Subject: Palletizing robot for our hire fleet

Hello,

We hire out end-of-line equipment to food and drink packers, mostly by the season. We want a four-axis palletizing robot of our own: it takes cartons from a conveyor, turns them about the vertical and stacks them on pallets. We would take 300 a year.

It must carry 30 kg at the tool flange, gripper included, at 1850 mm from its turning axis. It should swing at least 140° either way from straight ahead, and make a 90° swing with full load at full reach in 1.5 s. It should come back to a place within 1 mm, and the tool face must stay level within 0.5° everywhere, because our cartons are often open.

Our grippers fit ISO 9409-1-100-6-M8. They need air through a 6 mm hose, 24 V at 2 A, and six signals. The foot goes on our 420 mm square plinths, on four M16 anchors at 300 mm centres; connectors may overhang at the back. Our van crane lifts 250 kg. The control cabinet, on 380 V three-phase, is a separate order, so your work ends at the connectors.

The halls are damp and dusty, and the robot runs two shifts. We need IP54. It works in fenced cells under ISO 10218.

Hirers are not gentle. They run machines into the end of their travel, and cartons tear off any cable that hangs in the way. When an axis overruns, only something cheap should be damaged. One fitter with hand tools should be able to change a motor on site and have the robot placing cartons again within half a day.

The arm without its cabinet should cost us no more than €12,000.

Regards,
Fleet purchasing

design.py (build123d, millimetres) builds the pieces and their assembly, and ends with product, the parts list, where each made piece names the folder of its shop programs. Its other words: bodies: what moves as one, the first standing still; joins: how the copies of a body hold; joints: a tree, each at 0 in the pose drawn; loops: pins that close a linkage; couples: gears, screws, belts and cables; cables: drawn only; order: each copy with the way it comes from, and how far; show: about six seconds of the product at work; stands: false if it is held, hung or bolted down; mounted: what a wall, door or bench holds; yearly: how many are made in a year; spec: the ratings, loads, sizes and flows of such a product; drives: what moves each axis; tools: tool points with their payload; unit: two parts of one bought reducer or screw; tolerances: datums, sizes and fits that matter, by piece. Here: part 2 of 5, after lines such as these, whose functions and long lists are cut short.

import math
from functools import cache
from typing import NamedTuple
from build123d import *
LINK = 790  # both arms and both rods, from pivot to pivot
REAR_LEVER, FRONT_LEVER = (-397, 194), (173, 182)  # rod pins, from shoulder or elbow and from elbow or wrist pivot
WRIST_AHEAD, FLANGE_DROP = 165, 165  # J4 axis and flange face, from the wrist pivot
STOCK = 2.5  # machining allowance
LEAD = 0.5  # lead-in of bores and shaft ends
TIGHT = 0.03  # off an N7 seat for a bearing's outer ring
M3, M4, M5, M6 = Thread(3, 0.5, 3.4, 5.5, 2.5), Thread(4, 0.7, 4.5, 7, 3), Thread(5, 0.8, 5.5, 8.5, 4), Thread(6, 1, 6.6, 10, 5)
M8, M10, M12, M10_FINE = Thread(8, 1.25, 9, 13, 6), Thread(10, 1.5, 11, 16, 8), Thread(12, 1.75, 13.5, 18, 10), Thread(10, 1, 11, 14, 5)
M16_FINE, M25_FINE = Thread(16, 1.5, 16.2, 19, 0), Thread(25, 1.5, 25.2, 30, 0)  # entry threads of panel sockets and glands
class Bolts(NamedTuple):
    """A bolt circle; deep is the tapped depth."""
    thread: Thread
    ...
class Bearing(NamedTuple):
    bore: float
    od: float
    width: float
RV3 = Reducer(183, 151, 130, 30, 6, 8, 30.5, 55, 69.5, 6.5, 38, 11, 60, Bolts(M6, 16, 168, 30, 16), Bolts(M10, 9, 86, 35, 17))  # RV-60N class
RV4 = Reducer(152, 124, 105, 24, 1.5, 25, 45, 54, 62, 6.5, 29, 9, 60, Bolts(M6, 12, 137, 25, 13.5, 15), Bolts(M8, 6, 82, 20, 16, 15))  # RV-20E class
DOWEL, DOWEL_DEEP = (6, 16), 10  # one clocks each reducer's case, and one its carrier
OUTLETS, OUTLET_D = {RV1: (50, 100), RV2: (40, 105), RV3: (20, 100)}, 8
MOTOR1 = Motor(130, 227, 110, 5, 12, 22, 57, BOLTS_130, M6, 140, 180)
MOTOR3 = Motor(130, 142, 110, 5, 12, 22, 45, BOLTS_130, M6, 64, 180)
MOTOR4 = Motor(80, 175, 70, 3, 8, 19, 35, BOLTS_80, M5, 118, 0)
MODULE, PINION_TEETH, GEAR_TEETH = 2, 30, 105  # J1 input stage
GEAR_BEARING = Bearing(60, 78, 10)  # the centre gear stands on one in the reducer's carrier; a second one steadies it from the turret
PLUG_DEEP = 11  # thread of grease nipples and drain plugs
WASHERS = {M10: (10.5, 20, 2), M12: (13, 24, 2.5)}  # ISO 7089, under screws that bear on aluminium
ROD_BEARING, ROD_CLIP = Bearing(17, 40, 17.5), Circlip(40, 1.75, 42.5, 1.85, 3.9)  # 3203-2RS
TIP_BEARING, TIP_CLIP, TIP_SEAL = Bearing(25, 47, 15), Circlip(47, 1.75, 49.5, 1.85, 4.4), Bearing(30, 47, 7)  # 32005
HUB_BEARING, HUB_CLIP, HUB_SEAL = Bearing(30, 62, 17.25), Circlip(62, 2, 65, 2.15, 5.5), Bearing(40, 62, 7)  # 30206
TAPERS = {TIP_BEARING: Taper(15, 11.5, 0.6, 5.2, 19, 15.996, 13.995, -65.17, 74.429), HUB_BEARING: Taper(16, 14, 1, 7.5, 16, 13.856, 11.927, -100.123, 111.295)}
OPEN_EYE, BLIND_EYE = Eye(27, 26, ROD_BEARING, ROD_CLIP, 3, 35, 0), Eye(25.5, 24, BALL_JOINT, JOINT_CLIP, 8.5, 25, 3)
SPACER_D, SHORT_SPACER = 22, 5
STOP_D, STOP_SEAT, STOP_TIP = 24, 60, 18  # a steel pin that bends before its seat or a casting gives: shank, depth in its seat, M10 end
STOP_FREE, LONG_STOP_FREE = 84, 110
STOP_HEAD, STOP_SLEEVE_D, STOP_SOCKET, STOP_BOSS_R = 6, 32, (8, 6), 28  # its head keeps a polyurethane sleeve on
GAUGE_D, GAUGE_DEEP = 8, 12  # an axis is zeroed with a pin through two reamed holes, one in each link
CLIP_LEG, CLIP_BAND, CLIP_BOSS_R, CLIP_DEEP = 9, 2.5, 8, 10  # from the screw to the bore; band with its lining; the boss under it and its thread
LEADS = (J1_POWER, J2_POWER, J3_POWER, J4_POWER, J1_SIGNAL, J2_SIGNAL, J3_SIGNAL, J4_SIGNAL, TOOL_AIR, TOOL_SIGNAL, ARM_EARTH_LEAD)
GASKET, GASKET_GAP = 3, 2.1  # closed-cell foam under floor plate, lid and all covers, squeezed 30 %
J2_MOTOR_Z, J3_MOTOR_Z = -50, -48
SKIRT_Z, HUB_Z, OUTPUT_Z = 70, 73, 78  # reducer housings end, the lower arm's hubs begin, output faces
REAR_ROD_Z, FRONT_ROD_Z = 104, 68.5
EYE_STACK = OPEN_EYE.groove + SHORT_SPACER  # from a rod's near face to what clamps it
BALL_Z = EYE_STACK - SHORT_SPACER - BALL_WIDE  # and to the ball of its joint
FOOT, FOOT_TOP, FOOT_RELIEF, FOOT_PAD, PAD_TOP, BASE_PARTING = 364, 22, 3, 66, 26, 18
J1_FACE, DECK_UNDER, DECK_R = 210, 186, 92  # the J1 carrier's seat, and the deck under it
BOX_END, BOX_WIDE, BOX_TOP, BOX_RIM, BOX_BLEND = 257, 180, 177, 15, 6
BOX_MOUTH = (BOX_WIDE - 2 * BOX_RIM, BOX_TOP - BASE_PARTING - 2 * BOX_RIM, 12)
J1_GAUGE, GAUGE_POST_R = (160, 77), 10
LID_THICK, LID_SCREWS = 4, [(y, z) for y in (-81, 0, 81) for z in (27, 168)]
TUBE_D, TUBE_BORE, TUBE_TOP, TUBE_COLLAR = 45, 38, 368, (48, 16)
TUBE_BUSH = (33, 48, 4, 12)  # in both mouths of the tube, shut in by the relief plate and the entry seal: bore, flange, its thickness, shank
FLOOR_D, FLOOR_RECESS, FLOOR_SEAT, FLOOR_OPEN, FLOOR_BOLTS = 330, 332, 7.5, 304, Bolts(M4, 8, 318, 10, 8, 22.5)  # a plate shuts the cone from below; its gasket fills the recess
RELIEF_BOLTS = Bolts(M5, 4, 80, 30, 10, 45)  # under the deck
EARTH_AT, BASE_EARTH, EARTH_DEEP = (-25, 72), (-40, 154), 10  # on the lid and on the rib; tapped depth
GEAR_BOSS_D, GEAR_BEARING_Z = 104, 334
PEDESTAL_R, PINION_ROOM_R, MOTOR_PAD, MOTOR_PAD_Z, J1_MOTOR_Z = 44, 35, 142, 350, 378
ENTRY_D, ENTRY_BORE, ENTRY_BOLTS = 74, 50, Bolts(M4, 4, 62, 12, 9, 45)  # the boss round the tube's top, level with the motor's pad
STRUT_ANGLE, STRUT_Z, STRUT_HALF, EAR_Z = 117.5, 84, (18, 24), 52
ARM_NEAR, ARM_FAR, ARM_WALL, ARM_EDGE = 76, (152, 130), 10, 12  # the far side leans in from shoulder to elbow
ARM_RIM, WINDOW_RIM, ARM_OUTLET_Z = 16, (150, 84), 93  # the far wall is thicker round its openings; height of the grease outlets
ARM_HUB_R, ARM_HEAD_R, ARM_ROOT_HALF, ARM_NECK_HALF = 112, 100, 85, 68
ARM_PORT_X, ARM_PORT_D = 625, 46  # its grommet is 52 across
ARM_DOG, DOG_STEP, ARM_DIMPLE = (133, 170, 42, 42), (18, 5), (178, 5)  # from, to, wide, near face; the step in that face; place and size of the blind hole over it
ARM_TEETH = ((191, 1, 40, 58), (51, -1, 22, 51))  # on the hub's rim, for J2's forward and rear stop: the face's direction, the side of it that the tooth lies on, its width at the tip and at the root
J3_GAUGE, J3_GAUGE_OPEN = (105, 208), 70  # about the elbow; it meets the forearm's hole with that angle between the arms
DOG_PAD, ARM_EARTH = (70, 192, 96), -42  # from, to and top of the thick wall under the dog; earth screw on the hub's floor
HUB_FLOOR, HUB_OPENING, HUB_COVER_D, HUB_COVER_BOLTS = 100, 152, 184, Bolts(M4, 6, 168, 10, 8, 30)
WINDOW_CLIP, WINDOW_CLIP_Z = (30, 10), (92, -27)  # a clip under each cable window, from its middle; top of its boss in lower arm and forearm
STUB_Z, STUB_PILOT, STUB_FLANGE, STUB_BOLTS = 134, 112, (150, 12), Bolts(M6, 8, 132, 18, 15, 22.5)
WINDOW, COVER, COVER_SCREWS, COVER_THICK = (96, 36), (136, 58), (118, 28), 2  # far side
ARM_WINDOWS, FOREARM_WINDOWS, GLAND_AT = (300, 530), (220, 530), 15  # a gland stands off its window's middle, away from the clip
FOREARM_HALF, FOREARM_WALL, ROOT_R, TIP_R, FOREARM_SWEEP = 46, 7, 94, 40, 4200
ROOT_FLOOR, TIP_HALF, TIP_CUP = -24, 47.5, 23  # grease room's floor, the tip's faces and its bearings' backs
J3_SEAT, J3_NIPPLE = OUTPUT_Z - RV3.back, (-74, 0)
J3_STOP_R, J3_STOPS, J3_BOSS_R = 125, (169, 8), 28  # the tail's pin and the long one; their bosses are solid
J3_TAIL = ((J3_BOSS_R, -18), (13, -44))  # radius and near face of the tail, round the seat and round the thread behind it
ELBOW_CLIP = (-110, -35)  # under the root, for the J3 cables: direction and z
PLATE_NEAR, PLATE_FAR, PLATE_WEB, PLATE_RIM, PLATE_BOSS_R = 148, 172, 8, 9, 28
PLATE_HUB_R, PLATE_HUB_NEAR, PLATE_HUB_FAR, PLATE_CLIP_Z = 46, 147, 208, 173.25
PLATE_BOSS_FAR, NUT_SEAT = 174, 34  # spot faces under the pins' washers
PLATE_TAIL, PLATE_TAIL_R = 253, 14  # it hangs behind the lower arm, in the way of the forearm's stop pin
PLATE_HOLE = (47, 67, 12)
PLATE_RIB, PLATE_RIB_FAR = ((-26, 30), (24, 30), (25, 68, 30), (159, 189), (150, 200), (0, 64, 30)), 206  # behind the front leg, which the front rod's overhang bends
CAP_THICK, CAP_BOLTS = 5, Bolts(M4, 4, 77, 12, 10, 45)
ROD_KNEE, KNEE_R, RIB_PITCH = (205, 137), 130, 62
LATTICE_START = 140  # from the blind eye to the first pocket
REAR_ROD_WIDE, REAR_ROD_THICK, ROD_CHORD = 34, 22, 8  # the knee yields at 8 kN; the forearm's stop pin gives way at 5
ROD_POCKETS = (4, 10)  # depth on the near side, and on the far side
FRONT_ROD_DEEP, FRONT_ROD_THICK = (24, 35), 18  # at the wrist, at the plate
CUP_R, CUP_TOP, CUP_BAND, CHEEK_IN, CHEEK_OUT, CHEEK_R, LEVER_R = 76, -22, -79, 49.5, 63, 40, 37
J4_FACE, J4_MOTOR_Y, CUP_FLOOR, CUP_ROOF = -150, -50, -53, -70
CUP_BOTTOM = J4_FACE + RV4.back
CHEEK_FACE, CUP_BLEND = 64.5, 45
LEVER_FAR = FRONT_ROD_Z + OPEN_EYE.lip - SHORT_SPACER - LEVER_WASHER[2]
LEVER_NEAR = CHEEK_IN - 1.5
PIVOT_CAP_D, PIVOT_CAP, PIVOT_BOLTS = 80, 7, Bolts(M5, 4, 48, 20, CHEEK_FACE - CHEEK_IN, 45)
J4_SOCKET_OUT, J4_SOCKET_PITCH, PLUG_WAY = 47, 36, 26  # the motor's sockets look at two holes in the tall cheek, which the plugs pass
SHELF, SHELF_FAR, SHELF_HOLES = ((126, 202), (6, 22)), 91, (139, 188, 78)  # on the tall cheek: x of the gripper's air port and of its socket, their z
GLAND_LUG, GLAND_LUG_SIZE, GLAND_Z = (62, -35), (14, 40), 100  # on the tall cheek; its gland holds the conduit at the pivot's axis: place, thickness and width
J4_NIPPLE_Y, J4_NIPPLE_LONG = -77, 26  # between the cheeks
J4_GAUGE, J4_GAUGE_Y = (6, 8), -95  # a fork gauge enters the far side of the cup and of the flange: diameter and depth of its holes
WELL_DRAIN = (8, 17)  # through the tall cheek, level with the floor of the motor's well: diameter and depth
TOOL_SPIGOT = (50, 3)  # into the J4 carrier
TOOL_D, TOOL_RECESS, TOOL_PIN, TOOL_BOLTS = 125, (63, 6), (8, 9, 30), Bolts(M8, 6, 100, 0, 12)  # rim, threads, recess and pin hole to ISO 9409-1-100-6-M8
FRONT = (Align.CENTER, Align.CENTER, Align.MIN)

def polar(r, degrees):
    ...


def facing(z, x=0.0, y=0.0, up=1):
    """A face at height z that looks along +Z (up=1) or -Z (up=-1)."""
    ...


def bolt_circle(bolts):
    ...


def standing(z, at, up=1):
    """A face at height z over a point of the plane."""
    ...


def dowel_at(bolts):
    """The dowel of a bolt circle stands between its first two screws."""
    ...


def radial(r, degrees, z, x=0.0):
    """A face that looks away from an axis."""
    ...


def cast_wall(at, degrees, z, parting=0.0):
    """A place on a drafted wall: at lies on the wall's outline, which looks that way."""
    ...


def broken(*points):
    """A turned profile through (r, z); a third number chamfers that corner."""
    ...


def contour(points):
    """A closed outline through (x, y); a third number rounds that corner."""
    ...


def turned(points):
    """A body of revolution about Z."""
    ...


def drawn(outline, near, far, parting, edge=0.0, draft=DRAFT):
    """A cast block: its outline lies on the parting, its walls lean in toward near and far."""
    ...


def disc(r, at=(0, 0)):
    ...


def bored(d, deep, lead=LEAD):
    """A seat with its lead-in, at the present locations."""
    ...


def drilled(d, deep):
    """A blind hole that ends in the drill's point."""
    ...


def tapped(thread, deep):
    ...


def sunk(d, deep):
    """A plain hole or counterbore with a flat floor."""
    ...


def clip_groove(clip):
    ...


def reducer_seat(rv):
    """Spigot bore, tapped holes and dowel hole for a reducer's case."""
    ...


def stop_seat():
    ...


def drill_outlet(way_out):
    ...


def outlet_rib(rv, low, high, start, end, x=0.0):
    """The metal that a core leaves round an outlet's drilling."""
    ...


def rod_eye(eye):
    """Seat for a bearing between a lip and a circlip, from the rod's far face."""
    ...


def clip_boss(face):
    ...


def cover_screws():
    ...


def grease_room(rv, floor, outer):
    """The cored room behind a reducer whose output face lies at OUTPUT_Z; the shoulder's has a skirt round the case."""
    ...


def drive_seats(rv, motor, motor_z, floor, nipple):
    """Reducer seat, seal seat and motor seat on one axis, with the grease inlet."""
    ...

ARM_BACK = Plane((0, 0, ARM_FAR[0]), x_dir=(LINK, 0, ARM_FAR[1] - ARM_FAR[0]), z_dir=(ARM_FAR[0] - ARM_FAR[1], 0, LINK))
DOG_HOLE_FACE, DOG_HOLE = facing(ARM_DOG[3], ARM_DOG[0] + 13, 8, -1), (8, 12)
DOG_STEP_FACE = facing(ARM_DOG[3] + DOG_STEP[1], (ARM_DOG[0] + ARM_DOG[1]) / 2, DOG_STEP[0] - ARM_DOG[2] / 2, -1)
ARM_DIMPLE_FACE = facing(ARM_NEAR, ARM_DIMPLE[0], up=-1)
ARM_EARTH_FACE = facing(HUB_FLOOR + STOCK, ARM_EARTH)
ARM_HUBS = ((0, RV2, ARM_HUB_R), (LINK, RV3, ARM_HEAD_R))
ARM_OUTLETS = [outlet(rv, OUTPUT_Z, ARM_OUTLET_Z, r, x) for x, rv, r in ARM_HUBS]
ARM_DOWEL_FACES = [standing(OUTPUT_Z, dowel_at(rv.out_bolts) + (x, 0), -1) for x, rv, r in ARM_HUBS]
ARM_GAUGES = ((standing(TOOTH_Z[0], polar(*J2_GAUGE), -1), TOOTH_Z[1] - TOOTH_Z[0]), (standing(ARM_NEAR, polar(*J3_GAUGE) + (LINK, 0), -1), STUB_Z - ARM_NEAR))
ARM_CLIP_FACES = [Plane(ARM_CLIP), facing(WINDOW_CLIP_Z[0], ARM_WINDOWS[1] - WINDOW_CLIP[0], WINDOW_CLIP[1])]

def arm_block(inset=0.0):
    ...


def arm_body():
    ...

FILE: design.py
@cache
def arm_room():
    """The cored inside with its openings, whose rims stay thick, as do the hubs' floors and the walls behind dog and teeth."""
    with BuildPart() as room:
        add(arm_block(ARM_WALL))
        for x, rv, outside in ARM_HUBS:
            outlet_rib(rv, ARM_NEAR, HUB_FLOOR + STOCK - 0.5, OUTLETS[rv][0], outside, x)
            with Locations((x, 0, 0)):
                r = rv.out_bolts.pcd / 2 + 14
                add(turned(((0, ARM_NEAR), (r + 14, ARM_NEAR), (r + 14, ARM_NEAR + ARM_WALL - 1), (r, HUB_FLOOR + STOCK, 5), (0, HUB_FLOOR + STOCK))), mode=Mode.SUBTRACT)
        start, end, top = DOG_PAD
        add(drawn(contour(((start, -ARM_HUB_R), (end, -ARM_HUB_R), (end, ARM_HUB_R), (start, ARM_HUB_R))), ARM_NEAR, top, ARM_NEAR, edge=4, draft=20), mode=Mode.SUBTRACT)
        with Locations((LINK, 0, 0)):
            r = STUB_FLANGE[0] / 2
            add(turned(((0, STUB_Z - 22), (r, STUB_Z - 22, 4), (r + 9, STUB_Z - 6), (0, STUB_Z - 6))), mode=Mode.SUBTRACT)
        with BuildSketch(ARM_BACK.offset(1 - ARM_WALL)):
            Circle(ARM_HUB_R + 8)
            with Locations(*[(x, 0) for x in ARM_WINDOWS]):
                RectangleRounded(*WINDOW_RIM, 30)
        extrude(amount=ARM_WALL - ARM_RIM - 1, taper=45, mode=Mode.SUBTRACT)
        with Locations(*[standing(ARM_NEAR, polar(ARM_HUB_R + 12, degrees + 13 * side)) for degrees, side, *_ in ARM_TEETH]):
            Cylinder(36, ARM_FAR[0] - ARM_NEAR, align=FRONT, mode=Mode.SUBTRACT)
        with Locations(standing(ARM_NEAR, ARM_GAUGES[1][0].origin)):
            Cylinder(GAUGE_POST_R + 6, ARM_FAR[0] - ARM_NEAR, align=FRONT, mode=Mode.SUBTRACT)
        for x, d in ((0, HUB_OPENING), (LINK, STUB_PILOT - 2 * STOCK)):
            with Locations((x, 0, HUB_FLOOR + STOCK)):
                Cylinder(d / 2, ARM_FAR[0] - HUB_FLOOR, align=FRONT)
        for face in ARM_CLIP_FACES:
            add(clip_boss(face), mode=Mode.SUBTRACT)
        with Locations((ARM_PORT_X, 0, ARM_NEAR)):
            Cylinder(ARM_PORT_D / 2, 2 * ARM_WALL + 2)
        with BuildSketch(ARM_BACK):
            with Locations(*[(x, 0) for x in ARM_WINDOWS]):
                SlotOverall(*WINDOW)
        extrude(amount=ARM_RIM + 1, dir=(0, 0, 1), both=True)
    return room.part


def washer_seat(rv):
    return WASHERS[rv.out_bolts.thread][1] + 1


def make_lower_arm():
    with BuildPart() as arm:
        add(arm_body())
        add(arm_room(), mode=Mode.SUBTRACT)
        for x, rv, r in ARM_HUBS:
            with Locations(facing(HUB_Z, x, up=-1)):
                bored(rv.out_d, OUTPUT_Z - HUB_Z)
            with Locations(facing(HUB_FLOOR + STOCK, x)), bolt_circle(rv.out_bolts):
                sunk(washer_seat(rv), STOCK)
                sunk(rv.out_bolts.thread.clear, HUB_FLOOR + STOCK - OUTPUT_Z)
        with Locations(facing(STUB_Z, LINK)):
            bored(STUB_PILOT, 22)
            with bolt_circle(STUB_BOLTS):
                tapped(M6, STUB_BOLTS.deep)
        with Locations(ARM_BACK):
            with bolt_circle(HUB_COVER_BOLTS):
                tapped(M4, HUB_COVER_BOLTS.deep)
            with Locations(*[(x, 0) for x in ARM_WINDOWS]), cover_screws():
                tapped(M4, HUB_COVER_BOLTS.deep)
        with Locations(DOG_HOLE_FACE):
            drilled(*DOG_HOLE)
        with Locations(DOG_STEP_FACE):
            Box(ARM_DOG[1] - ARM_DOG[0], ARM_DOG[2], DOG_STEP[1], align=(Align.CENTER, Align.MIN, Align.MIN), mode=Mode.SUBTRACT)
        with Locations(ARM_DIMPLE_FACE):
            drilled(ARM_DIMPLE[1], ARM_DIMPLE[1])
        with Locations(*ARM_DOWEL_FACES):
            drilled(DOWEL[0], DOWEL_DEEP)
        for way_out in ARM_OUTLETS:
            drill_outlet(way_out)
        for face, long in ARM_GAUGES:
            with Locations(face):
                sunk(GAUGE_D, long)
        with Locations(ARM_EARTH_FACE):
            tapped(M5, EARTH_DEEP)
        with Locations(*ARM_CLIP_FACES):
            tapped(M5, CLIP_DEEP)
    return arm.part


# ---------------------------------------------------------------- forearm
J3_STOP_FACES = [standing(J3_SEAT, polar(J3_STOP_R, degrees)) for degrees in J3_STOPS]
J3_GAUGE_FACE = standing(FOREARM_HALF, polar(J3_GAUGE[0], J3_GAUGE[1] - 180 - J3_GAUGE_OPEN))
FOREARM_CLIP_FACES = [facing(WINDOW_CLIP_Z[1], x + side * WINDOW_CLIP[0], WINDOW_CLIP[1]) for x, side in zip(FOREARM_WINDOWS, (1, -1))]
ELBOW_CLIP_FACE = cast_wall(polar(ROOT_R, ELBOW_CLIP[0]), *ELBOW_CLIP)


def forearm_outline(inset=0.0):
    """Two hollow arcs, tangent to the root's circle and to the tip's."""
    to_root, to_tip = FOREARM_SWEEP + ROOT_R, FOREARM_SWEEP + TIP_R
    x = (to_root ** 2 - to_tip ** 2 + LINK ** 2) / (2 * LINK)
    centre, tip = Vector(x, math.sqrt(to_root ** 2 - x * x)), Vector(LINK, 0)
    a, b = centre.normalized() * (ROOT_R - inset), tip + (centre - tip).normalized() * (TIP_R - inset)
    with BuildSketch() as outline:
        with BuildLine():
            ThreePointArc((a.X, a.Y), (inset - ROOT_R, 0), (a.X, -a.Y))
            RadiusArc((a.X, -a.Y), (b.X, -b.Y), FOREARM_SWEEP + inset)
            ThreePointArc((b.X, -b.Y), (LINK + TIP_R - inset, 0), (b.X, b.Y))
            RadiusArc((b.X, b.Y), (a.X, a.Y), FOREARM_SWEEP + inset)
        make_face()
    return outline.face()


def stop_boss(degrees, r=J3_BOSS_R):
    with BuildSketch() as boss:
        SlotCenterPoint(polar((ROOT_R + J3_STOP_R) / 2 - 8, degrees), polar(J3_STOP_R, degrees), 2 * r)
    return boss.face()


@cache
def forearm_body():
    with BuildPart() as body:
        add(drawn(forearm_outline(), -FOREARM_HALF, FOREARM_HALF, 0, edge=2.5))
        add(turned(((0, FOREARM_HALF - 6), (ROOT_R - 1.5, FOREARM_HALF - 6), (ROOT_R - 2.5, J3_SEAT), (0, J3_SEAT))))
        for r, near in J3_TAIL:
            add(drawn(stop_boss(J3_STOPS[0], r), near, J3_SEAT, 0))
        add(drawn(stop_boss(J3_STOPS[1]), FOREARM_HALF - 1, J3_SEAT, FOREARM_HALF - 1))
        add(drawn(disc(ROOT_R - 5), J3_MOTOR_Z, -FOREARM_HALF, -FOREARM_HALF, draft=20))
        for side in (-1, 1):
            add(drawn(disc(TIP_R - 6, (LINK, 0)), side * FOREARM_HALF, side * TIP_HALF, side * FOREARM_HALF, draft=20))
    return body.part


@cache
def forearm_room():
    with BuildPart() as room:
        with BuildSketch(mode=Mode.PRIVATE) as hollow:
            add(forearm_outline(FOREARM_WALL))
            Circle(ROOT_R - 1, mode=Mode.SUBTRACT)
            with Locations((LINK, 0)):
                Circle(TIP_R - 3, mode=Mode.SUBTRACT)
            fillet(hollow.vertices(), 10)
        add(drawn(hollow.face(), FOREARM_WALL - FOREARM_HALF, FOREARM_HALF - FOREARM_WALL, 0, edge=6))
        extrude(stop_boss(J3_STOPS[1]), amount=FOREARM_HALF, both=True, mode=Mode.SUBTRACT)
        with Locations(J3_GAUGE_FACE):
            sunk(2 * GAUGE_POST_R + 8, GAUGE_DEEP + FOREARM_WALL + 1)
        for face in FOREARM_CLIP_FACES:
            add(clip_boss(face), mode=Mode.SUBTRACT)
        with BuildSketch(Plane.XY.offset(FOREARM_HALF)):
            with Locations(*[(x, 0) for x in FOREARM_WINDOWS]):
                SlotOverall(*WINDOW)
        extrude(amount=FOREARM_WALL + 1, both=True)
    return room.part


def make_forearm():
    with BuildPart() as forearm:
        add(forearm_body())
        add(forearm_room(), mode=Mode.SUBTRACT)
        add(grease_room(RV3, ROOT_FLOOR, ROOT_R - 9), mode=Mode.SUBTRACT)
        drive_seats(RV3, MOTOR3, J3_MOTOR_Z, ROOT_FLOOR, J3_NIPPLE)
        with Locations(*J3_STOP_FACES):
            stop_seat()
        with Locations(J3_GAUGE_FACE):
            drilled(GAUGE_D, GAUGE_DEEP)
        with Locations(*FOREARM_CLIP_FACES, ELBOW_CLIP_FACE):
            tapped(M5, CLIP_DEEP)
        for side in (-1, 1):
            with Locations(facing(side * TIP_HALF, LINK, up=side)):
                bored(TIP_BEARING.od - TIGHT, TIP_HALF)
            with Locations(facing(side * TIP_CUP, LINK, up=-side)):
                clip_groove(TIP_CLIP)
        with Locations(*[facing(FOREARM_HALF, x) for x in FOREARM_WINDOWS]), cover_screws():
            sunk(M4.d, FOREARM_WALL)
    return forearm.part


# ---------------------------------------------------------------- elbow plate
PLATE_PARTING = (PLATE_NEAR + PLATE_FAR) / 2
PLATE_PINS = ((REAR_LEVER, REAR_ROD_Z + EYE_STACK), (FRONT_LEVER, FRONT_ROD_Z + EYE_STACK))  # each with its boss's near face


def plate_outline():
    front, rear = Vector(FRONT_LEVER), Vector(REAR_LEVER)
    with BuildSketch() as outline:
        with BuildLine():
            ThreePointArc(front + polar(PLATE_BOSS_R - 3, 75), (-135, 256), rear + polar(PLATE_BOSS_R - 3, 100))
            Line(rear + polar(PLATE_BOSS_R - 3, 100), rear + polar(PLATE_BOSS_R - 6, -90))
            ThreePointArc(rear + polar(PLATE_BOSS_R - 6, -90), (-200, 143), (-50, 88))
            Polyline((-50, 88), polar(PLATE_HUB_R - 6, 180), polar(PLATE_HUB_R - 6, 5))
            ThreePointArc(polar(PLATE_HUB_R - 6, 5), (97, 106), front + polar(PLATE_BOSS_R - 5, -60))
            Line(front + polar(PLATE_BOSS_R - 5, -60), front + polar(PLATE_BOSS_R - 3, 75))
        make_face()
        fillet(outline.vertices(), 16)
    return outline.face()


def plate_window(grow=0.0):
    with BuildSketch() as window:
        with BuildLine():
            ThreePointArc((128 + 2 * grow, 184 + grow / 2), (-60, 212 + grow), (-282 - 5 * grow, 211 + grow / 2))
            Polyline((-282 - 5 * grow, 211 + grow / 2), (31, 96 - 1.2 * grow), (128 + 2 * grow, 184 + grow / 2))
        make_face()
        fillet(window.vertices(), 21 + grow)
    return window.face()


def plate_rib():
    """It keeps clear of the front pin's nut."""
    with BuildPart() as rib:
        add(drawn(contour(PLATE_RIB), PLATE_PARTING, PLATE_RIB_FAR, PLATE_PARTING, edge=2))
        with Locations((*FRONT_LEVER, PLATE_BOSS_FAR + STOCK)):
            Cone(PLATE_BOSS_R - 4, PLATE_BOSS_R + 14, PLATE_RIB_FAR - PLATE_BOSS_FAR, align=FRONT, mode=Mode.SUBTRACT)
    return rib.part


@cache
def plate_body():
    with BuildPart() as body:
        add(drawn(plate_outline(), PLATE_NEAR, PLATE_FAR, PLATE_PARTING))
        # sunk fields on both sides leave a rim outside and one round the window
        with BuildSketch(mode=Mode.PRIVATE) as fields:
            offset(plate_outline(), -PLATE_RIM, kind=Kind.INTERSECTION)
            Circle(PLATE_HUB_R + 8, mode=Mode.SUBTRACT)
            with Locations(FRONT_LEVER, REAR_LEVER):
                Circle(PLATE_BOSS_R + 4, mode=Mode.SUBTRACT)
            with Locations((-284, 200)):
                Rectangle(8, 120, mode=Mode.SUBTRACT)
            fillet(fields.vertices(), 6)
        for face, floor in ((PLATE_NEAR, PLATE_PARTING - PLATE_WEB / 2), (PLATE_FAR, PLATE_PARTING + PLATE_WEB / 2)):
            for field in fields.faces().sort_by(Axis.X)[face == PLATE_FAR:]:  # the neck at the rear pin stays full on the far side
                add(drawn(field, face, floor, face, edge=3, draft=5), mode=Mode.SUBTRACT)
        add(drawn(plate_window(7), PLATE_NEAR + 2, PLATE_FAR - 2, PLATE_PARTING, draft=5))
        with BuildSketch(mode=Mode.PRIVATE) as eyelet:
            with Locations((-328, 203)):
                SlotOverall(46, 18)
        for hole in (plate_window(), eyelet.face()):
            for face in (PLATE_NEAR, PLATE_FAR):
                add(drawn(hole, face, PLATE_PARTING, face), mode=Mode.SUBTRACT)
        with BuildSketch(mode=Mode.PRIVATE) as tail:
            Polygon((0, -PLATE_HUB_R + 8), (J3_STOP_R, -PLATE_TAIL_R), (J3_STOP_R + PLATE_TAIL_R, -PLATE_TAIL_R), (J3_STOP_R + PLATE_TAIL_R, PLATE_TAIL_R),
                    (J3_STOP_R, PLATE_TAIL_R), (0, PLATE_HUB_R - 8), align=None)
            fillet(tail.vertices().group_by(Axis.X)[-1], 8)
        with Locations(Rot(Z=PLATE_TAIL)):
            add(drawn(tail.face(), PLATE_NEAR, PLATE_FAR, PLATE_PARTING))
        add(plate_rib())
        add(drawn(disc(PLATE_HUB_R), PLATE_HUB_NEAR, PLATE_HUB_FAR, PLATE_PARTING))
        for at, near in PLATE_PINS:
            add(drawn(disc(PLATE_BOSS_R, at), near, PLATE_BOSS_FAR + STOCK, PLATE_PARTING))
    return body.part


def make_elbow_plate():
    with BuildPart() as plate:
        add(plate_body())
        with Locations(facing(PLATE_HUB_FAR)):
            bored(HUB_BEARING.od - TIGHT, PLATE_HUB_FAR - PLATE_HUB_NEAR)
            with bolt_circle(CAP_BOLTS):
                tapped(M4, CAP_BOLTS.deep)
        with Locations(facing(PLATE_HUB_NEAR, up=-1)):
            bored(HUB_BEARING.od - TIGHT, 2)
        with Locations(facing(PLATE_CLIP_Z)):
            clip_groove(HUB_CLIP)
        for at, near in PLATE_PINS:
            with Locations(facing(near, *at, -1)):
                bored(ROD_BEARING.bore, PLATE_BOSS_FAR - near)
            with Locations(facing(PLATE_BOSS_FAR + STOCK, *at)):
                sunk(NUT_SEAT, STOCK)
        with Locations(facing(PLATE_FAR, *PLATE_HOLE[:2])):
            sunk(PLATE_HOLE[2], PLATE_FAR - PLATE_NEAR)
    return plate.part


# ---------------------------------------------------------------- rods
# Each has its near face on z = 0, its open eye at the origin and its blind eye, at the plate, on +X.
REAR_ROD_PARTING, FRONT_ROD_PARTING = REAR_ROD_THICK / 2, 3
ROD_EYES = ((0, OPEN_EYE), (LINK, BLIND_EYE))


def rib_pockets(start, end, first, count):
    """Triangular pockets along one straight of the rear rod; the metal between them is its lattice."""
    along = (Vector(end) - Vector(start)).normalized()
    half, base = REAR_ROD_WIDE / 2 - ROD_CHORD, RIB_PITCH / 2 - 7
    for k in range(count):
        side = 1 if k % 2 else -1
        pocket = contour(((-base, side * half, 2.5), (base, side * half, 2.5), (0, -side * half, 2.5)))
        yield Plane(Vector(start) + along * (first + k * RIB_PITCH / 2), x_dir=along, z_dir=(0, 0, 1)) * pocket

@cache
def rear_rod_body():
    with BuildPart() as body:
        with BuildSketch(mode=Mode.PRIVATE) as shank:
            with BuildLine():
                FilletPolyline((0, 0), ROD_KNEE, (LINK, 0), radius=KNEE_R)
                offset(amount=REAR_ROD_WIDE / 2)
            make_face()
        add(drawn(shank.face(), 0, REAR_ROD_THICK, REAR_ROD_PARTING, edge=3))
        flute = Plane((LINK, 0, 0), x_dir=Vector(ROD_KNEE) - Vector(LINK, 0), z_dir=(0, 0, 1)) * contour(((34, -9, 4), (127, -9, 4), (99, 9, 4), (34, 9, 4)))
        for pocket in (flute, *rib_pockets((0, 0), ROD_KNEE, 62, 5), *rib_pockets((LINK, 0), ROD_KNEE, LATTICE_START, 14)):
            add(drawn(pocket, 0, ROD_POCKETS[0], 0, draft=8), mode=Mode.SUBTRACT)
            add(drawn(pocket, REAR_ROD_THICK - ROD_POCKETS[1], REAR_ROD_THICK, REAR_ROD_THICK, draft=5), mode=Mode.SUBTRACT)
        for x, eye in ROD_EYES:
            add(drawn(disc(eye.r, (x, 0)), 0, eye.wide, REAR_ROD_PARTING))
    return body.part


@cache
def front_rod_body():
    tail, head = (deep / 2 for deep in FRONT_ROD_DEEP)
    with BuildPart() as body:
        with BuildSketch(mode=Mode.PRIVATE) as shank:
            Polygon((0, -tail), (LINK, -head), (LINK, head), (0, tail), align=None)
            for x, eye in ROD_EYES:
                with Locations((x, 0)):
                    Circle(eye.r + 1)
            fillet([v for v in shank.vertices() if abs(v.Y) > 1], 160)
        add(drawn(shank.face(), 0, FRONT_ROD_THICK, FRONT_ROD_PARTING, edge=2))
        channel = contour(((48, 6 - tail, 5), (LINK - 42, 6 - head, 5), (LINK - 42, head - 6, 5), (48, tail - 6, 5)))
        add(drawn(channel, 7, FRONT_ROD_THICK, FRONT_ROD_THICK, edge=3, draft=4), mode=Mode.SUBTRACT)
        for x, eye in ROD_EYES:
            add(drawn(disc(eye.r, (x, 0)), FRONT_ROD_PARTING, eye.wide, FRONT_ROD_PARTING))
    return body.part


def make_rod(body):
    with BuildPart() as rod:
        add(body)
        for x, eye in ROD_EYES:
            with Locations(facing(eye.wide, x)):
                rod_eye(eye)
    return rod.part


def make_rear_rod():
    return make_rod(rear_rod_body())


def make_front_rod():
    return make_rod(front_rod_body())


# ---------------------------------------------------------------- wrist
J4_AXIS = Plane((WRIST_AHEAD, 0, 0), x_dir=(1, 0, 0), z_dir=(0, 1, 0))  # its z is up
J4_NIPPLE_FACE = Plane((WRIST_AHEAD - CUP_R, J4_NIPPLE_Y, 0), x_dir=(0, 1, 0), z_dir=(-1, 0, 0))
J4_GAUGE_FACE, GLAND_FACE = facing(CUP_R, WRIST_AHEAD, J4_GAUGE_Y), cast_wall(polar(*GLAND_LUG), GLAND_LUG[1] + 180, GLAND_Z, CHEEK_OUT)
PLUG_WAYS = [facing(CHEEK_OUT, WRIST_AHEAD, J4_MOTOR_Y + MOTOR4.socket + k * J4_SOCKET_PITCH) for k in (0, 1)]
WELL_DRAIN_FACE = facing(CHEEK_OUT, WRIST_AHEAD, J4_MOTOR_Y)
SHELF_THICK = SHELF[1][1] - SHELF[1][0]
AIR_FACE = Plane((SHELF_HOLES[0], SHELF[1][1], SHELF_HOLES[2]), x_dir=(1, 0, 0), z_dir=(0, 1, 0))
TOOL_SOCKET_FACE = cast_wall((SHELF_HOLES[1], SHELF[1][0]), -90, SHELF_HOLES[2], CHEEK_OUT)


def cheek_outline(tall):
    low, front = (WRIST_AHEAD - 38, CUP_BOTTOM + 3), WRIST_AHEAD + (42 if tall else 20)
    with BuildSketch() as outline:
        if tall:
            lever = Vector(FRONT_LEVER)
            Polygon(polar(CHEEK_R, -116), low, (front, low[1]), lever + polar(LEVER_R - 2, 0), lever + polar(LEVER_R, 135), polar(CHEEK_R, 135), align=None)
            with Locations(lever):
                Circle(LEVER_R + 0.5)
        else:
            add(contour((tuple(polar(CHEEK_R, -116))[:2], low, (front, low[1]), (front, CUP_TOP), (112, CUP_TOP, 70), tuple(polar(CHEEK_R, 60))[:2])))
        Circle(CHEEK_R + 0.5)
    return outline.face()


@cache
def wrist_body():
    with BuildPart() as body:
        with Locations(J4_AXIS):
            add(turned(((0, CUP_BAND - 8), (CUP_R, CUP_BAND - 8), (CUP_R, CUP_TOP), (CUP_R - 8, FRONT_LEVER[1] - 20), (0, FRONT_LEVER[1] - 20))))
        Box(600, 600, 2 * CHEEK_OUT, mode=Mode.INTERSECT)
        # the cup is open toward the near side and the rear; its front wall sweeps up into the tall cheek
        with BuildSketch(Plane.YZ):
            add(contour(((CUP_TOP - 0.7, -CUP_R), (CUP_TOP, -CHEEK_IN), (CUP_TOP, 14, 22), (60, 32, 200), (FRONT_LEVER[1] - 15, CHEEK_IN), (FRONT_LEVER[1] - 15, -CUP_R))))
        extrude(amount=2 * WRIST_AHEAD, dir=(1, 0, 0), mode=Mode.SUBTRACT)
        with Locations((0, CUP_TOP, 0)):
            Box(2 * WRIST_AHEAD, 300, 2 * CUP_R, align=(Align.CENTER, Align.MIN, Align.CENTER), mode=Mode.SUBTRACT)
        fillet(body.faces().sort_by(Axis.Z)[0].edges().sort_by(Axis.X)[-1], CUP_BLEND)  # the near cheek runs into the cup without an edge
        add(drawn(cheek_outline(False), -CHEEK_OUT, -CHEEK_IN, -CHEEK_IN))
        add(drawn(cheek_outline(True), CHEEK_IN, CHEEK_OUT, CHEEK_IN))
        with Locations(J4_AXIS):
            add(turned(((0, CUP_BOTTOM), (CUP_R, CUP_BOTTOM), (CUP_R, CUP_BAND - 3, 7), (CHEEK_OUT - 4, CUP_BAND), (0, CUP_BAND))))
        for side in (-1, 1):
            add(drawn(disc(CHEEK_R - 2), side * CHEEK_OUT, side * CHEEK_FACE, side * CHEEK_OUT, draft=20))
        add(drawn(disc(LEVER_R - 12, FRONT_LEVER), CHEEK_OUT, LEVER_FAR, CHEEK_OUT, draft=20))
        (left, right), (low, high) = SHELF
        add(drawn(contour(((left, low, 3), (right, low, 3), (right, high, 3), (left, high, 3))), CHEEK_OUT, SHELF_FAR, CHEEK_OUT, edge=2))
        thick, wide = GLAND_LUG_SIZE
        with Locations(Pos(polar(*GLAND_LUG)) * Rot(Z=GLAND_LUG[1])):
            add(drawn(contour(((0, -wide / 2, 3), (thick, -wide / 2, 3), (thick, wide / 2, 3), (0, wide / 2, 3))), CHEEK_OUT, GLAND_Z + wide / 2, CHEEK_OUT, edge=1))
        # the well for the motor, with a square pad on its floor
        with BuildSketch(J4_AXIS.offset(CUP_FLOOR)) as well:
            Circle(CUP_R - 11)
            Rectangle(2 * CUP_R, 2 * CHEEK_IN, mode=Mode.INTERSECT)
            fillet(well.vertices(), 10)
        extrude(amount=FRONT_LEVER[1] - CUP_FLOOR, mode=Mode.SUBTRACT)
        add(drawn(disc(LEVER_R - 2, FRONT_LEVER), LEVER_NEAR, CHEEK_IN, CHEEK_IN, draft=20))
        with BuildSketch(J4_AXIS.offset(CUP_FLOOR)):
            RectangleRounded(MOTOR4.frame + 2, MOTOR4.frame + 2, 12)
        extrude(amount=J4_MOTOR_Y - CUP_FLOOR)
        with Locations(J4_AXIS):
            spigot = RV4.pilot_d / 2 - STOCK
            add(turned(((0, CUP_BOTTOM), (spigot, CUP_BOTTOM), (spigot, CUP_BAND - 8), (spigot - 6, CUP_BAND - 2), (spigot - 6, CUP_ROOF, 4), (0, CUP_ROOF))), mode=Mode.SUBTRACT)
    return body.part


def make_wrist_housing():
    with BuildPart() as wrist:
        add(wrist_body())
        with Locations(J4_AXIS):
            with Locations(facing(CUP_BOTTOM, up=-1)):
                reducer_seat(RV4)
            with Locations(facing(CUP_ROOF, up=-1)):
                bored(MOTOR4.pilot_d, J4_MOTOR_Y - CUP_ROOF)
            with Locations(facing(J4_MOTOR_Y)), bolt_circle(MOTOR4.bolts):
                tapped(M5, MOTOR4.bolts.deep)
        for side in (-1, 1):
            with Locations(facing(side * CHEEK_FACE, up=side)):
                bored(TIP_SEAL.bore, CHEEK_FACE)
        with Locations(facing(CHEEK_FACE)), bolt_circle(PIVOT_BOLTS):
            sunk(M5.d, CHEEK_FACE - CHEEK_IN)
        with Locations(facing(LEVER_NEAR, *FRONT_LEVER, -1)):
            Cylinder(LEVER_R, 8, align=FRONT, mode=Mode.SUBTRACT)
            bored(ROD_BEARING.bore, LEVER_FAR - LEVER_NEAR)
        with Locations(*PLUG_WAYS):
            bored(PLUG_WAY, CHEEK_OUT - CHEEK_IN)
        with Locations(GLAND_FACE):
            sunk(M25_FINE.d, GLAND_LUG_SIZE[0] + 1)
        with Locations(AIR_FACE):
            sunk(M10_FINE.d, SHELF_THICK)
        with Locations(TOOL_SOCKET_FACE):
            sunk(M16_FINE.d, SHELF_THICK + 1)
        with Locations(J4_GAUGE_FACE):
            drilled(*J4_GAUGE)
        with Locations(WELL_DRAIN_FACE):
            drilled(*WELL_DRAIN)
        with Locations(J4_NIPPLE_FACE):
            sunk(M10_FINE.core, J4_NIPPLE_LONG)
            sunk(M10_FINE.d, PLUG_DEEP)
    return wrist.part


# ---------------------------------------------------------------- turned pieces
SLIDE, PRESS, SEAT = 0.03, 0.06, 0.025  # off a shaft in a pilot; on a pressed shaft; on a shaft under a bearing
TOOL_THICK = FLANGE_DROP + J4_FACE
TOOL_PROFILE = broken((0, TOOL_RECESS[1]), (TOOL_RECESS[0] / 2, TOOL_RECESS[1]), (TOOL_RECESS[0] / 2, 0, LEAD), (TOOL_D / 2, 0, 1), (TOOL_D / 2, TOOL_THICK, LEAD),
                      ((TOOL_SPIGOT[0] - SLIDE) / 2, TOOL_THICK), ((TOOL_SPIGOT[0] - SLIDE) / 2, TOOL_THICK + TOOL_SPIGOT[1], LEAD), (0, TOOL_THICK + TOOL_SPIGOT[1]))
TOOL_GAUGE_FACE = radial(TOOL_D / 2, -90, TOOL_THICK / 2)


def make_tool_flange():
    """Takes tools to ISO 9409-1-100-6-M8, which centre in the recess or on the rim; its face is z = 0."""
    with BuildPart() as flange:
        add(turned(TOOL_PROFILE))
        with Locations(facing(0, up=-1)):
            with bolt_circle(TOOL_BOLTS):
                sunk(M8.d, TOOL_THICK)
            with bolt_circle(RV4.out_bolts):
                sunk(M8.clear, TOOL_THICK)
                sunk(M8.head + 1, M8.d + 0.5)
            with PolarLocations(TOOL_BOLTS.pcd / 2, 1, TOOL_PIN[2]):
                drilled(*TOOL_PIN[:2])
            with Locations(dowel_at(RV4.out_bolts)):
                sunk(DOWEL[0], TOOL_THICK)
            sunk(M10_FINE.d, TOOL_THICK + TOOL_SPIGOT[1])  # J4's grease outlet
        with Locations(TOOL_GAUGE_FACE):
            drilled(*J4_GAUGE)
    return flange.part


KEY, KEY_LONG, KEY_SUNK, KEY_PROUD = 6, 25, 3.5, 2.8  # DIN 6885
BACKLASH = 0.1
PINION_Z, PINION_FACE, PINION_HUB_D = 310, 22, 36
SHAFT_SHOULDER = 7  # on the motors' shafts, ahead of the flange
PINION_LONG = J1_MOTOR_Z - SHAFT_SHOULDER - PINION_Z
GEAR_Z, GEAR_FACE, GEAR_WEB, GEAR_BORE, GEAR_BOLTS = 312, 18, 9, 52, Bolts(M6, 6, 82, 18, 10)
GEAR_SHOULDER_D, GEAR_HOLES = 66, (32, 12, 148)  # lightening holes: diameter, count, circle
END_PLATE_D, END_PLATE = 30, 4


def tip_r(teeth):
    return MODULE * (teeth + 2) / 2


def gear_outline(teeth):
    """Involute teeth of 20 degrees; the first stands on +X."""
    pitch_r = MODULE * teeth / 2
    base_r, root_r = pitch_r * math.cos(math.radians(20)), pitch_r - 1.25 * MODULE

    def half(r):
        involute = lambda a: math.tan(a) - a
        at_pitch = (math.pi * MODULE / 2 - BACKLASH) / (2 * pitch_r)
        return math.degrees(at_pitch + involute(math.radians(20)) - involute(math.acos(min(base_r / r, 1))))

    radii = (root_r, pitch_r - 0.6 * MODULE, pitch_r + 0.2 * MODULE, tip_r(teeth))
    with BuildSketch() as outline:
        with BuildLine():
            for k in range(teeth):
                middle, step = 360 * k / teeth, 360 / teeth
                Spline(*[polar(r, middle - half(r)) for r in radii])
                RadiusArc(polar(radii[-1], middle - half(radii[-1])), polar(radii[-1], middle + half(radii[-1])), -radii[-1])
                Spline(*[polar(r, middle + half(r)) for r in reversed(radii)])
                RadiusArc(polar(root_r, middle + half(root_r)), polar(root_r, middle + step - half(root_r)), -root_r)
        make_face()
    return outline.sketch


def keyway(shaft_d, z0, z1):
    with Locations((0, 0, z0)):
        Box(shaft_d / 2 + KEY_PROUD, KEY, z1 - z0, align=(Align.MIN, Align.CENTER, Align.MIN), mode=Mode.SUBTRACT)


def cut_teeth(teeth, face):
    with BuildSketch(mode=Mode.PRIVATE) as gaps:
        Circle(tip_r(teeth) + 1)
        add(gear_outline(teeth), mode=Mode.SUBTRACT)
    extrude(gaps.sketch, amount=face, dir=(0, 0, 1), mode=Mode.SUBTRACT)


PINION_PROFILE = broken((MOTOR1.shaft_d / 2, 0, LEAD), (tip_r(PINION_TEETH), 0), (tip_r(PINION_TEETH), PINION_FACE), (PINION_HUB_D / 2, PINION_FACE),
                        (PINION_HUB_D / 2, PINION_LONG, 1), (MOTOR1.shaft_d / 2, PINION_LONG, LEAD))
GEAR_SEAT = GEAR_BEARING_Z - GEAR_Z
GEAR_LONG = GEAR_SEAT + GEAR_BEARING.width
GEAR_PROFILE = broken((GEAR_BORE / 2, 0, LEAD), (tip_r(GEAR_TEETH), 0), (tip_r(GEAR_TEETH), GEAR_FACE), (GEAR_SHOULDER_D / 2, GEAR_FACE), (GEAR_SHOULDER_D / 2, GEAR_SEAT),
                      ((GEAR_BEARING.bore + SEAT) / 2, GEAR_SEAT), ((GEAR_BEARING.bore + SEAT) / 2, GEAR_LONG, LEAD), (GEAR_BORE / 2, GEAR_LONG, LEAD))


def make_j1_pinion():
    with BuildPart() as pinion:
        add(turned(PINION_PROFILE))
        cut_teeth(PINION_TEETH, PINION_FACE)
        keyway(MOTOR1.shaft_d, 0, PINION_LONG)
    return pinion.part


def make_centre_gear():
    with BuildPart() as gear:
        add(turned(GEAR_PROFILE))
        cut_teeth(GEAR_TEETH, GEAR_FACE)
        with Locations(facing(GEAR_FACE)):
            with bolt_circle(GEAR_BOLTS):
                sunk(M6.head + 1, GEAR_FACE - GEAR_WEB)
                sunk(M6.clear, GEAR_FACE)
            with PolarLocations(GEAR_HOLES[2] / 2, GEAR_HOLES[1]):
                sunk(GEAR_HOLES[0], GEAR_FACE)
    return gear.part


def sleeve(bore, od, long, edge=0.3):
    return broken((bore / 2, 0, edge), (od / 2, 0, edge), (od / 2, long, edge), (bore / 2, long, edge))


END_PLATE_PROFILE = sleeve(M6.clear, END_PLATE_D, END_PLATE)
SHORT_SPACER_PROFILE = sleeve(ROD_BEARING.bore + 0.2, SPACER_D, SHORT_SPACER)
TUBE_SEAT, TUBE_JOURNAL = J1_FACE - DECK_UNDER + 1, TUBE_D - 0.06
TUBE_PROFILE = broken((TUBE_BORE / 2, -TUBE_COLLAR[1], 1), (TUBE_COLLAR[0] / 2, -TUBE_COLLAR[1], LEAD), (TUBE_COLLAR[0] / 2, 0), ((TUBE_D + PRESS) / 2, 0), ((TUBE_D + PRESS) / 2, TUBE_SEAT),
                      (TUBE_JOURNAL / 2, TUBE_SEAT + 2), (TUBE_JOURNAL / 2, TUBE_TOP - DECK_UNDER, 1), (TUBE_BORE / 2, TUBE_TOP - DECK_UNDER, 1))


def make_turned(profile):
    with BuildPart() as piece:
        with BuildSketch(Plane.XZ):
            add(contour(profile))
        revolve(axis=Axis.Z)
    return piece.part


def make_end_plate():
    return make_turned(END_PLATE_PROFILE)


def make_short_spacer():
    return make_turned(SHORT_SPACER_PROFILE)


def make_cable_tube():
    return make_turned(TUBE_PROFILE)


# the stub that carries the elbow plate; z as across the arm
STUB_TOP = STUB_Z + STUB_FLANGE[1]
HUB_CONES = (PLATE_CLIP_Z - HUB_BEARING.width, PLATE_CLIP_Z + HUB_CLIP.slot + HUB_BEARING.width)  # the two inner rings' backs
STUB_THREAD, STUB_END, LOCK_NUT = (30, 1.5), 205.5, Bearing(30, 44, 10.7)
STUB_SPIGOT, STUB_SEAT, STUB_SEAT_END = STUB_PILOT - 0.04, HUB_BEARING.bore - 0.01, HUB_CONES[1] - 1  # the spigot centres the plate on J3; g6: the cones slide on, and the nut clamps them
STUB_PROFILE = broken((0, STUB_Z), (STUB_PILOT / 2 - 8, STUB_Z), (STUB_PILOT / 2 - 8, STUB_Z - 6), (STUB_SPIGOT / 2, STUB_Z - 6, LEAD), (STUB_SPIGOT / 2, STUB_Z),
                      (STUB_FLANGE[0] / 2, STUB_Z, LEAD), (STUB_FLANGE[0] / 2, STUB_TOP, 1), (HUB_SEAL.bore / 2, STUB_TOP), (HUB_SEAL.bore / 2, HUB_CONES[0], 1),
                      (STUB_SEAT / 2, HUB_CONES[0]), (STUB_SEAT / 2, STUB_SEAT_END - 1), (STUB_THREAD[0] / 2, STUB_SEAT_END), (STUB_THREAD[0] / 2, STUB_END, 1), (0, STUB_END))
CAP_PROFILE = broken((0, -2), (HUB_BEARING.od / 2 - 0.05, -2, LEAD), (HUB_BEARING.od / 2 - 0.05, 0), (PLATE_HUB_R - 1.5, 0), (PLATE_HUB_R - 1.5, CAP_THICK, 1), (0, CAP_THICK))
HUB_SPACER_Z = HUB_CONES[0] + TAPERS[HUB_BEARING].cone
HUB_SPACER_PROFILE = sleeve(HUB_BEARING.bore + 0.2, 37, HUB_CONES[1] - TAPERS[HUB_BEARING].cone - HUB_SPACER_Z)


def make_hub_spacer():
    """Between the two cones; it is faced to suit them, so that the tight nut leaves no play."""
    return make_turned(HUB_SPACER_PROFILE)


def make_elbow_stub():
    with BuildPart() as stub:
        add(turned(STUB_PROFILE))
        with Locations(facing(STUB_TOP)), bolt_circle(STUB_BOLTS):
            sunk(M6.clear, STUB_FLANGE[1])
            sunk(M6.head + 1, M6.d + 0.5)
    return stub.part


def make_hub_cap():
    with BuildPart() as cap:
        add(turned(CAP_PROFILE))
        with Locations(facing(CAP_THICK)), bolt_circle(CAP_BOLTS):
            sunk(M4.clear, CAP_THICK)
    return cap.part


# The wrist shaft is screwed to the tall cheek; a tie bolt through it draws the near cap onto a shim on its end. The shim is picked so that the cap's sleeve holds the bearings without play.
TIP_CONE = TIP_CUP + TIP_BEARING.width
SHAFT_HEAD, SHAFT_END, SHAFT_FLANGE_D = CHEEK_FACE + PIVOT_CAP, -45, 60  # the front rod passes the flange while the stop pin bends
TIP_SHIM, CAP_GAP = (17, 24, 1), 1  # DIN 988; room between the cap and its cheek
CAP_FLOOR, CAP_THREAD, TIE_BOLT = SHAFT_END - TIP_SHIM[2], 15, 130
JOURNAL_R = (TIP_SEAL.bore - SLIDE) / 2
SHAFT_PROFILE = broken((M10.clear / 2, SHAFT_END, LEAD), (TIP_BEARING.bore / 2, SHAFT_END, 1), (TIP_BEARING.bore / 2, TIP_CONE), (JOURNAL_R, TIP_CONE, LEAD), (JOURNAL_R, CHEEK_FACE),
                       (SHAFT_FLANGE_D / 2, CHEEK_FACE, LEAD), (SHAFT_FLANGE_D / 2, SHAFT_HEAD, 1), (M10.clear / 2, SHAFT_HEAD, LEAD))
PIVOT_CAP_PROFILE = broken((0, -SHAFT_HEAD - CAP_GAP), (PIVOT_CAP_D / 2, -SHAFT_HEAD - CAP_GAP, 1), (PIVOT_CAP_D / 2, -CHEEK_FACE - CAP_GAP), (JOURNAL_R, -CHEEK_FACE - CAP_GAP), (JOURNAL_R, -TIP_CONE, LEAD),
                           ((TIP_BEARING.bore + 0.2) / 2, -TIP_CONE, 0.3), ((TIP_BEARING.bore + 0.2) / 2, CAP_FLOOR), (0, CAP_FLOOR))


def make_wrist_shaft():
    with BuildPart() as shaft:
        add(turned(SHAFT_PROFILE))
        with Locations(facing(SHAFT_HEAD)), bolt_circle(PIVOT_BOLTS):
            sunk(M5.clear, PIVOT_CAP)
    return shaft.part


def make_pivot_cap():
    with BuildPart() as cap:
        add(turned(PIVOT_CAP_PROFILE))
        with Locations(facing(CAP_FLOOR)):
            tapped(M10, CAP_THREAD)
    return cap.part


class Pin(NamedTuple):
    """A rod pin: head, the length that its nut clamps."""
    head_d: float
    head: float
    grip: float


PIN_THREAD, PIN_RELIEF, PIN_SOCKET = 26, (9.4, 3.15), (5, 5)  # M12; a hexagon socket holds the pin while its nut is tightened
ANCHOR_PIN = Pin(54, 6, REAR_ROD_Z + EYE_STACK - STRUT_Z)
LEVER_PIN = Pin(68, 7, FRONT_ROD_Z + EYE_STACK - LEVER_NEAR)
PLATE_PIN = Pin(SPACER_D, 3, PLATE_BOSS_FAR - REAR_ROD_Z - BALL_Z)
FRONT_PIN = Pin(SPACER_D, 3, PLATE_BOSS_FAR - FRONT_ROD_Z - BALL_Z)


def pin_profile(pin):
    r, shoulder = (ROD_BEARING.bore - 0.01) / 2, pin.grip - 2
    return broken((0, -pin.head), (pin.head_d / 2, -pin.head, 1), (pin.head_d / 2, 0, 0.5), (r, 0), (r, shoulder, LEAD), (PIN_RELIEF[0] / 2, shoulder), (PIN_RELIEF[0] / 2, shoulder + PIN_RELIEF[1]),
                  (M12.d / 2, shoulder + PIN_RELIEF[1]), (M12.d / 2, shoulder + PIN_THREAD, 1.2), (0, shoulder + PIN_THREAD))


def make_pin(pin):
    with BuildPart() as piece:
        add(turned(pin_profile(pin)))
        with Locations(facing(pin.grip - 2 + PIN_THREAD)):
            drilled(PIN_SOCKET[0], PIN_SOCKET[1] + 2)
        with BuildSketch(facing(pin.grip - 2 + PIN_THREAD)):
            RegularPolygon(PIN_SOCKET[0] / 2, 6, major_radius=False)
        extrude(amount=-PIN_SOCKET[1], mode=Mode.SUBTRACT)
    return piece.part


def make_anchor_pin():
    return make_pin(ANCHOR_PIN)


def make_lever_pin():
    return make_pin(LEVER_PIN)


def make_plate_pin():
    return make_pin(PLATE_PIN)


def make_front_pin():
    return make_pin(FRONT_PIN)


STOP_SHANK, STOP_RELIEF = STOP_D - 0.1, (7.7, 3.15)


def stop_profile(free):
    end = free + STOP_HEAD
    return broken((0, -STOP_SEAT - STOP_TIP), (M10.d / 2, -STOP_SEAT - STOP_TIP, 1), (M10.d / 2, -STOP_SEAT - STOP_RELIEF[1]), (STOP_RELIEF[0] / 2, -STOP_SEAT - STOP_RELIEF[1]),
                  (STOP_RELIEF[0] / 2, -STOP_SEAT), (STOP_SHANK / 2, -STOP_SEAT, 1), (STOP_SHANK / 2, free), (STOP_SLEEVE_D / 2, free), (STOP_SLEEVE_D / 2, end, 1), (0, end))


def make_stop(free):
    """It leaves its seat at z = 0. Soft steel: it gives way at about 800 N m, and is then changed."""
    with BuildPart() as pin:
        add(turned(stop_profile(free)))
        with Locations(facing(free + STOP_HEAD)):
            drilled(STOP_SOCKET[0], STOP_SOCKET[1] + 2)
        with BuildSketch(facing(free + STOP_HEAD)):
            RegularPolygon(STOP_SOCKET[0] / 2, 6, major_radius=False)
        extrude(amount=-STOP_SOCKET[1], mode=Mode.SUBTRACT)
    return pin.part


def make_stop_pin():
    return make_stop(STOP_FREE)


def make_long_stop_pin():
    return make_stop(LONG_STOP_FREE)


# ---------------------------------------------------------------- sheet pieces and board
LID = (BOX_WIDE - 2, BOX_TOP - BASE_PARTING - 1, 6)
LID_MIDDLE = (BOX_TOP + BASE_PARTING) / 2
INLETS, INLET_CUT, INLET_SCREWS = (-55, 5), (35, 86), (32, 103)  # y of two upright size 16B bulkhead housings
INLET_LEVERS = 57  # over the cheeks of their levers
BOARD, BOARD_AT, BOARD_SCREWS, STANDOFF = (108, 32, 1.6), (57, LID_MIDDLE), (100, 24), 10
STANDOFF_HOLE, CELL_AT = 4.2, 10  # the cell's plus end on the board
BATTERY_WINDOW, BATTERY_COVER, BATTERY_THICK, BATTERY_SCREWS = (112, 36), (136, 46, 8), 3, ((-62, 0), (62, 0))  # the board comes out on a cover of its own
# The relief plate hangs under the deck on spacers. Two clips on its leg hold the harness, so that the lid is free to come out on its leads
RELIEF_WIDE, RELIEF_REACH, RELIEF_LEG, RELIEF_THICK, RELIEF_BEND, RELIEF_CORNER, RELIEF_HOLE = 76, 110, 84, 3, 4, 6, 42
RELIEF_CLIPS, CLINCH_HOLE = [(-7, 74), (7, 74)], 6.4  # across the leg and down it
RELIEF_SPACER = (5.3, 10, TUBE_COLLAR[1] + TUBE_BUSH[2])
ENTRY_THICK, ENTRY_GAP, ENTRY_GRIP, ENTRY_OPEN = 3, 2.5, 0.4, 44  # the rubber seal over the tube, its thickness under the ring, what its holes lack, the ring's bore
LARGE_GROMMET = (40, 32, 48, 2.2, COVER_THICK)  # hole, bore, flange, flange's thickness, panel
PORT_GROMMET = (ARM_PORT_D, 36, 52, 2, ARM_WALL)
SEAM = 0.4  # between the halves of a cover


def make_box_lid():
    """Its x and y are the product's y and z."""
    with BuildPart() as lid:
        with BuildSketch():
            with Locations((0, LID_MIDDLE)):
                RectangleRounded(*LID)
            with Locations(*LID_SCREWS):
                Circle(M5.clear / 2, mode=Mode.SUBTRACT)
            with Locations(*[(y, LID_MIDDLE) for y in INLETS]):
                RectangleRounded(*INLET_CUT, 2, mode=Mode.SUBTRACT)
                with GridLocations(*INLET_SCREWS, 2, 2):
                    Circle(M4.d / 2, mode=Mode.SUBTRACT)
            with Locations(Pos(BOARD_AT) * Rot(Z=90)):
                RectangleRounded(*BATTERY_WINDOW, 2, mode=Mode.SUBTRACT)
                with Locations(*BATTERY_SCREWS):
                    Circle(M4.d / 2, mode=Mode.SUBTRACT)
            with Locations(EARTH_AT):
                Circle(M5.d / 2, mode=Mode.SUBTRACT)
        extrude(amount=LID_THICK)
    return lid.part


def make_battery_cover():
    with BuildPart() as cover:
        with BuildSketch():
            RectangleRounded(*BATTERY_COVER)
            with Locations(*BATTERY_SCREWS):
                Circle(M4.clear / 2, mode=Mode.SUBTRACT)
            with GridLocations(*BOARD_SCREWS, 2, 2):
                Circle(STANDOFF_HOLE / 2, mode=Mode.SUBTRACT)
        extrude(amount=BATTERY_THICK)
    return cover.part


def make_lid_gasket():
    with BuildPart() as gasket:
        with BuildSketch():
            with Locations((0, LID_MIDDLE)):
                RectangleRounded(*LID)
                RectangleRounded(*BOX_MOUTH, mode=Mode.SUBTRACT)
            with Locations(*LID_SCREWS):
                Circle(M5.clear / 2, mode=Mode.SUBTRACT)
        extrude(amount=GASKET)
    return gasket.part


def make_battery_gasket():
    with BuildPart() as gasket:
        with BuildSketch():
            RectangleRounded(*BATTERY_COVER)
            RectangleRounded(*BATTERY_WINDOW, 2, mode=Mode.SUBTRACT)
            with Locations(*BATTERY_SCREWS):
                Circle(M4.clear / 2, mode=Mode.SUBTRACT)
        extrude(amount=GASKET)
    return gasket.part


def make_round_sheet(d, thick, bolts, holes=()):
    """A disc with a bolt circle, and with further holes by size and place."""
    with BuildPart() as sheet:
        with BuildSketch():
            Circle(d / 2)
            with bolt_circle(bolts):
                Circle(bolts.thread.clear / 2, mode=Mode.SUBTRACT)
            for size, at in holes:
                with Locations(at):
                    Circle(size / 2, mode=Mode.SUBTRACT)
        extrude(amount=thick)
    return sheet.part


def make_floor_plate():
    return make_round_sheet(FLOOR_D, COVER_THICK, FLOOR_BOLTS)


def make_floor_gasket():
    return make_round_sheet(FLOOR_RECESS, GASKET, FLOOR_BOLTS, [(FLOOR_OPEN, (0, 0))])


def make_entry_seal():
    """It turns with the turret, and closes round each lead."""
    return make_round_sheet(ENTRY_D, ENTRY_THICK, ENTRY_BOLTS, [(lead.d - ENTRY_GRIP, lead.in_tube) for lead in LEADS])


def make_entry_ring():
    return make_round_sheet(ENTRY_D, ENTRY_THICK, ENTRY_BOLTS, [(ENTRY_OPEN, (0, 0))])


def make_relief_plate():
    """The face that meets the spacers is z = 0; the leg stands on -X."""
    outside = -RELIEF_REACH - RELIEF_THICK
    with BuildPart() as plate:
        with BuildSketch(Plane.XZ):
            add(contour(((RELIEF_WIDE / 2, 0), (RELIEF_WIDE / 2, RELIEF_THICK), (-RELIEF_REACH, RELIEF_THICK, RELIEF_BEND), (-RELIEF_REACH, RELIEF_LEG), (outside, RELIEF_LEG),
                         (outside, 0, RELIEF_BEND + RELIEF_THICK))))
        extrude(amount=RELIEF_WIDE / 2, both=True)
        fillet(plate.edges().filter_by(Axis.Z).group_by(Axis.X)[-1] + plate.edges().filter_by(Axis.X).group_by(Axis.Z)[-1], RELIEF_CORNER)
        with Locations(facing(RELIEF_THICK)):
            sunk(RELIEF_HOLE, RELIEF_THICK)
            with bolt_circle(RELIEF_BOLTS):
                sunk(M5.clear, RELIEF_THICK)
        with Locations(Plane.YZ.offset(-RELIEF_REACH)), Locations(*RELIEF_CLIPS):
            sunk(CLINCH_HOLE, RELIEF_THICK)
    return plate.part


def make_window_cover(gland):
    with BuildPart() as cover:
        with BuildSketch():
            RectangleRounded(*COVER, 12)
            with cover_screws():
                Circle(M4.clear / 2, mode=Mode.SUBTRACT)
            if gland:
                with Locations((GLAND_AT, 0)):
                    Circle(M25_FINE.clear / 2, mode=Mode.SUBTRACT)
        extrude(amount=COVER_THICK)
    return cover.part


def make_blind_cover():
    return make_window_cover(gland=False)


def make_cable_cover():
    return make_window_cover(gland=True)


def make_window_gasket():
    with BuildPart() as gasket:
        with BuildSketch():
            RectangleRounded(*COVER, 12)
            SlotOverall(*WINDOW, mode=Mode.SUBTRACT)
            with cover_screws():
                Circle(M4.clear / 2, mode=Mode.SUBTRACT)
        extrude(amount=GASKET)
    return gasket.part


def make_hub_gasket():
    """A whole disc: its sticky face holds on both halves of the hub's cover, and closes their seam but for 1 mm on each side of the grommet. The leads are drawn through it."""
    return make_round_sheet(HUB_COVER_D, GASKET, HUB_COVER_BOLTS, [(LARGE_GROMMET[2] + 2, (0, 0))])


def make_hub_cover():
    """One half of two, which close round the cables."""
    with BuildPart() as cover:
        with BuildSketch():
            Circle(HUB_COVER_D / 2)
            Circle(LARGE_GROMMET[0] / 2, mode=Mode.SUBTRACT)
            with bolt_circle(HUB_COVER_BOLTS):
                Circle(M4.clear / 2, mode=Mode.SUBTRACT)
            split(bisect_by=Plane.XZ.offset(SEAM / 2))
        extrude(amount=COVER_THICK)
    return cover.part
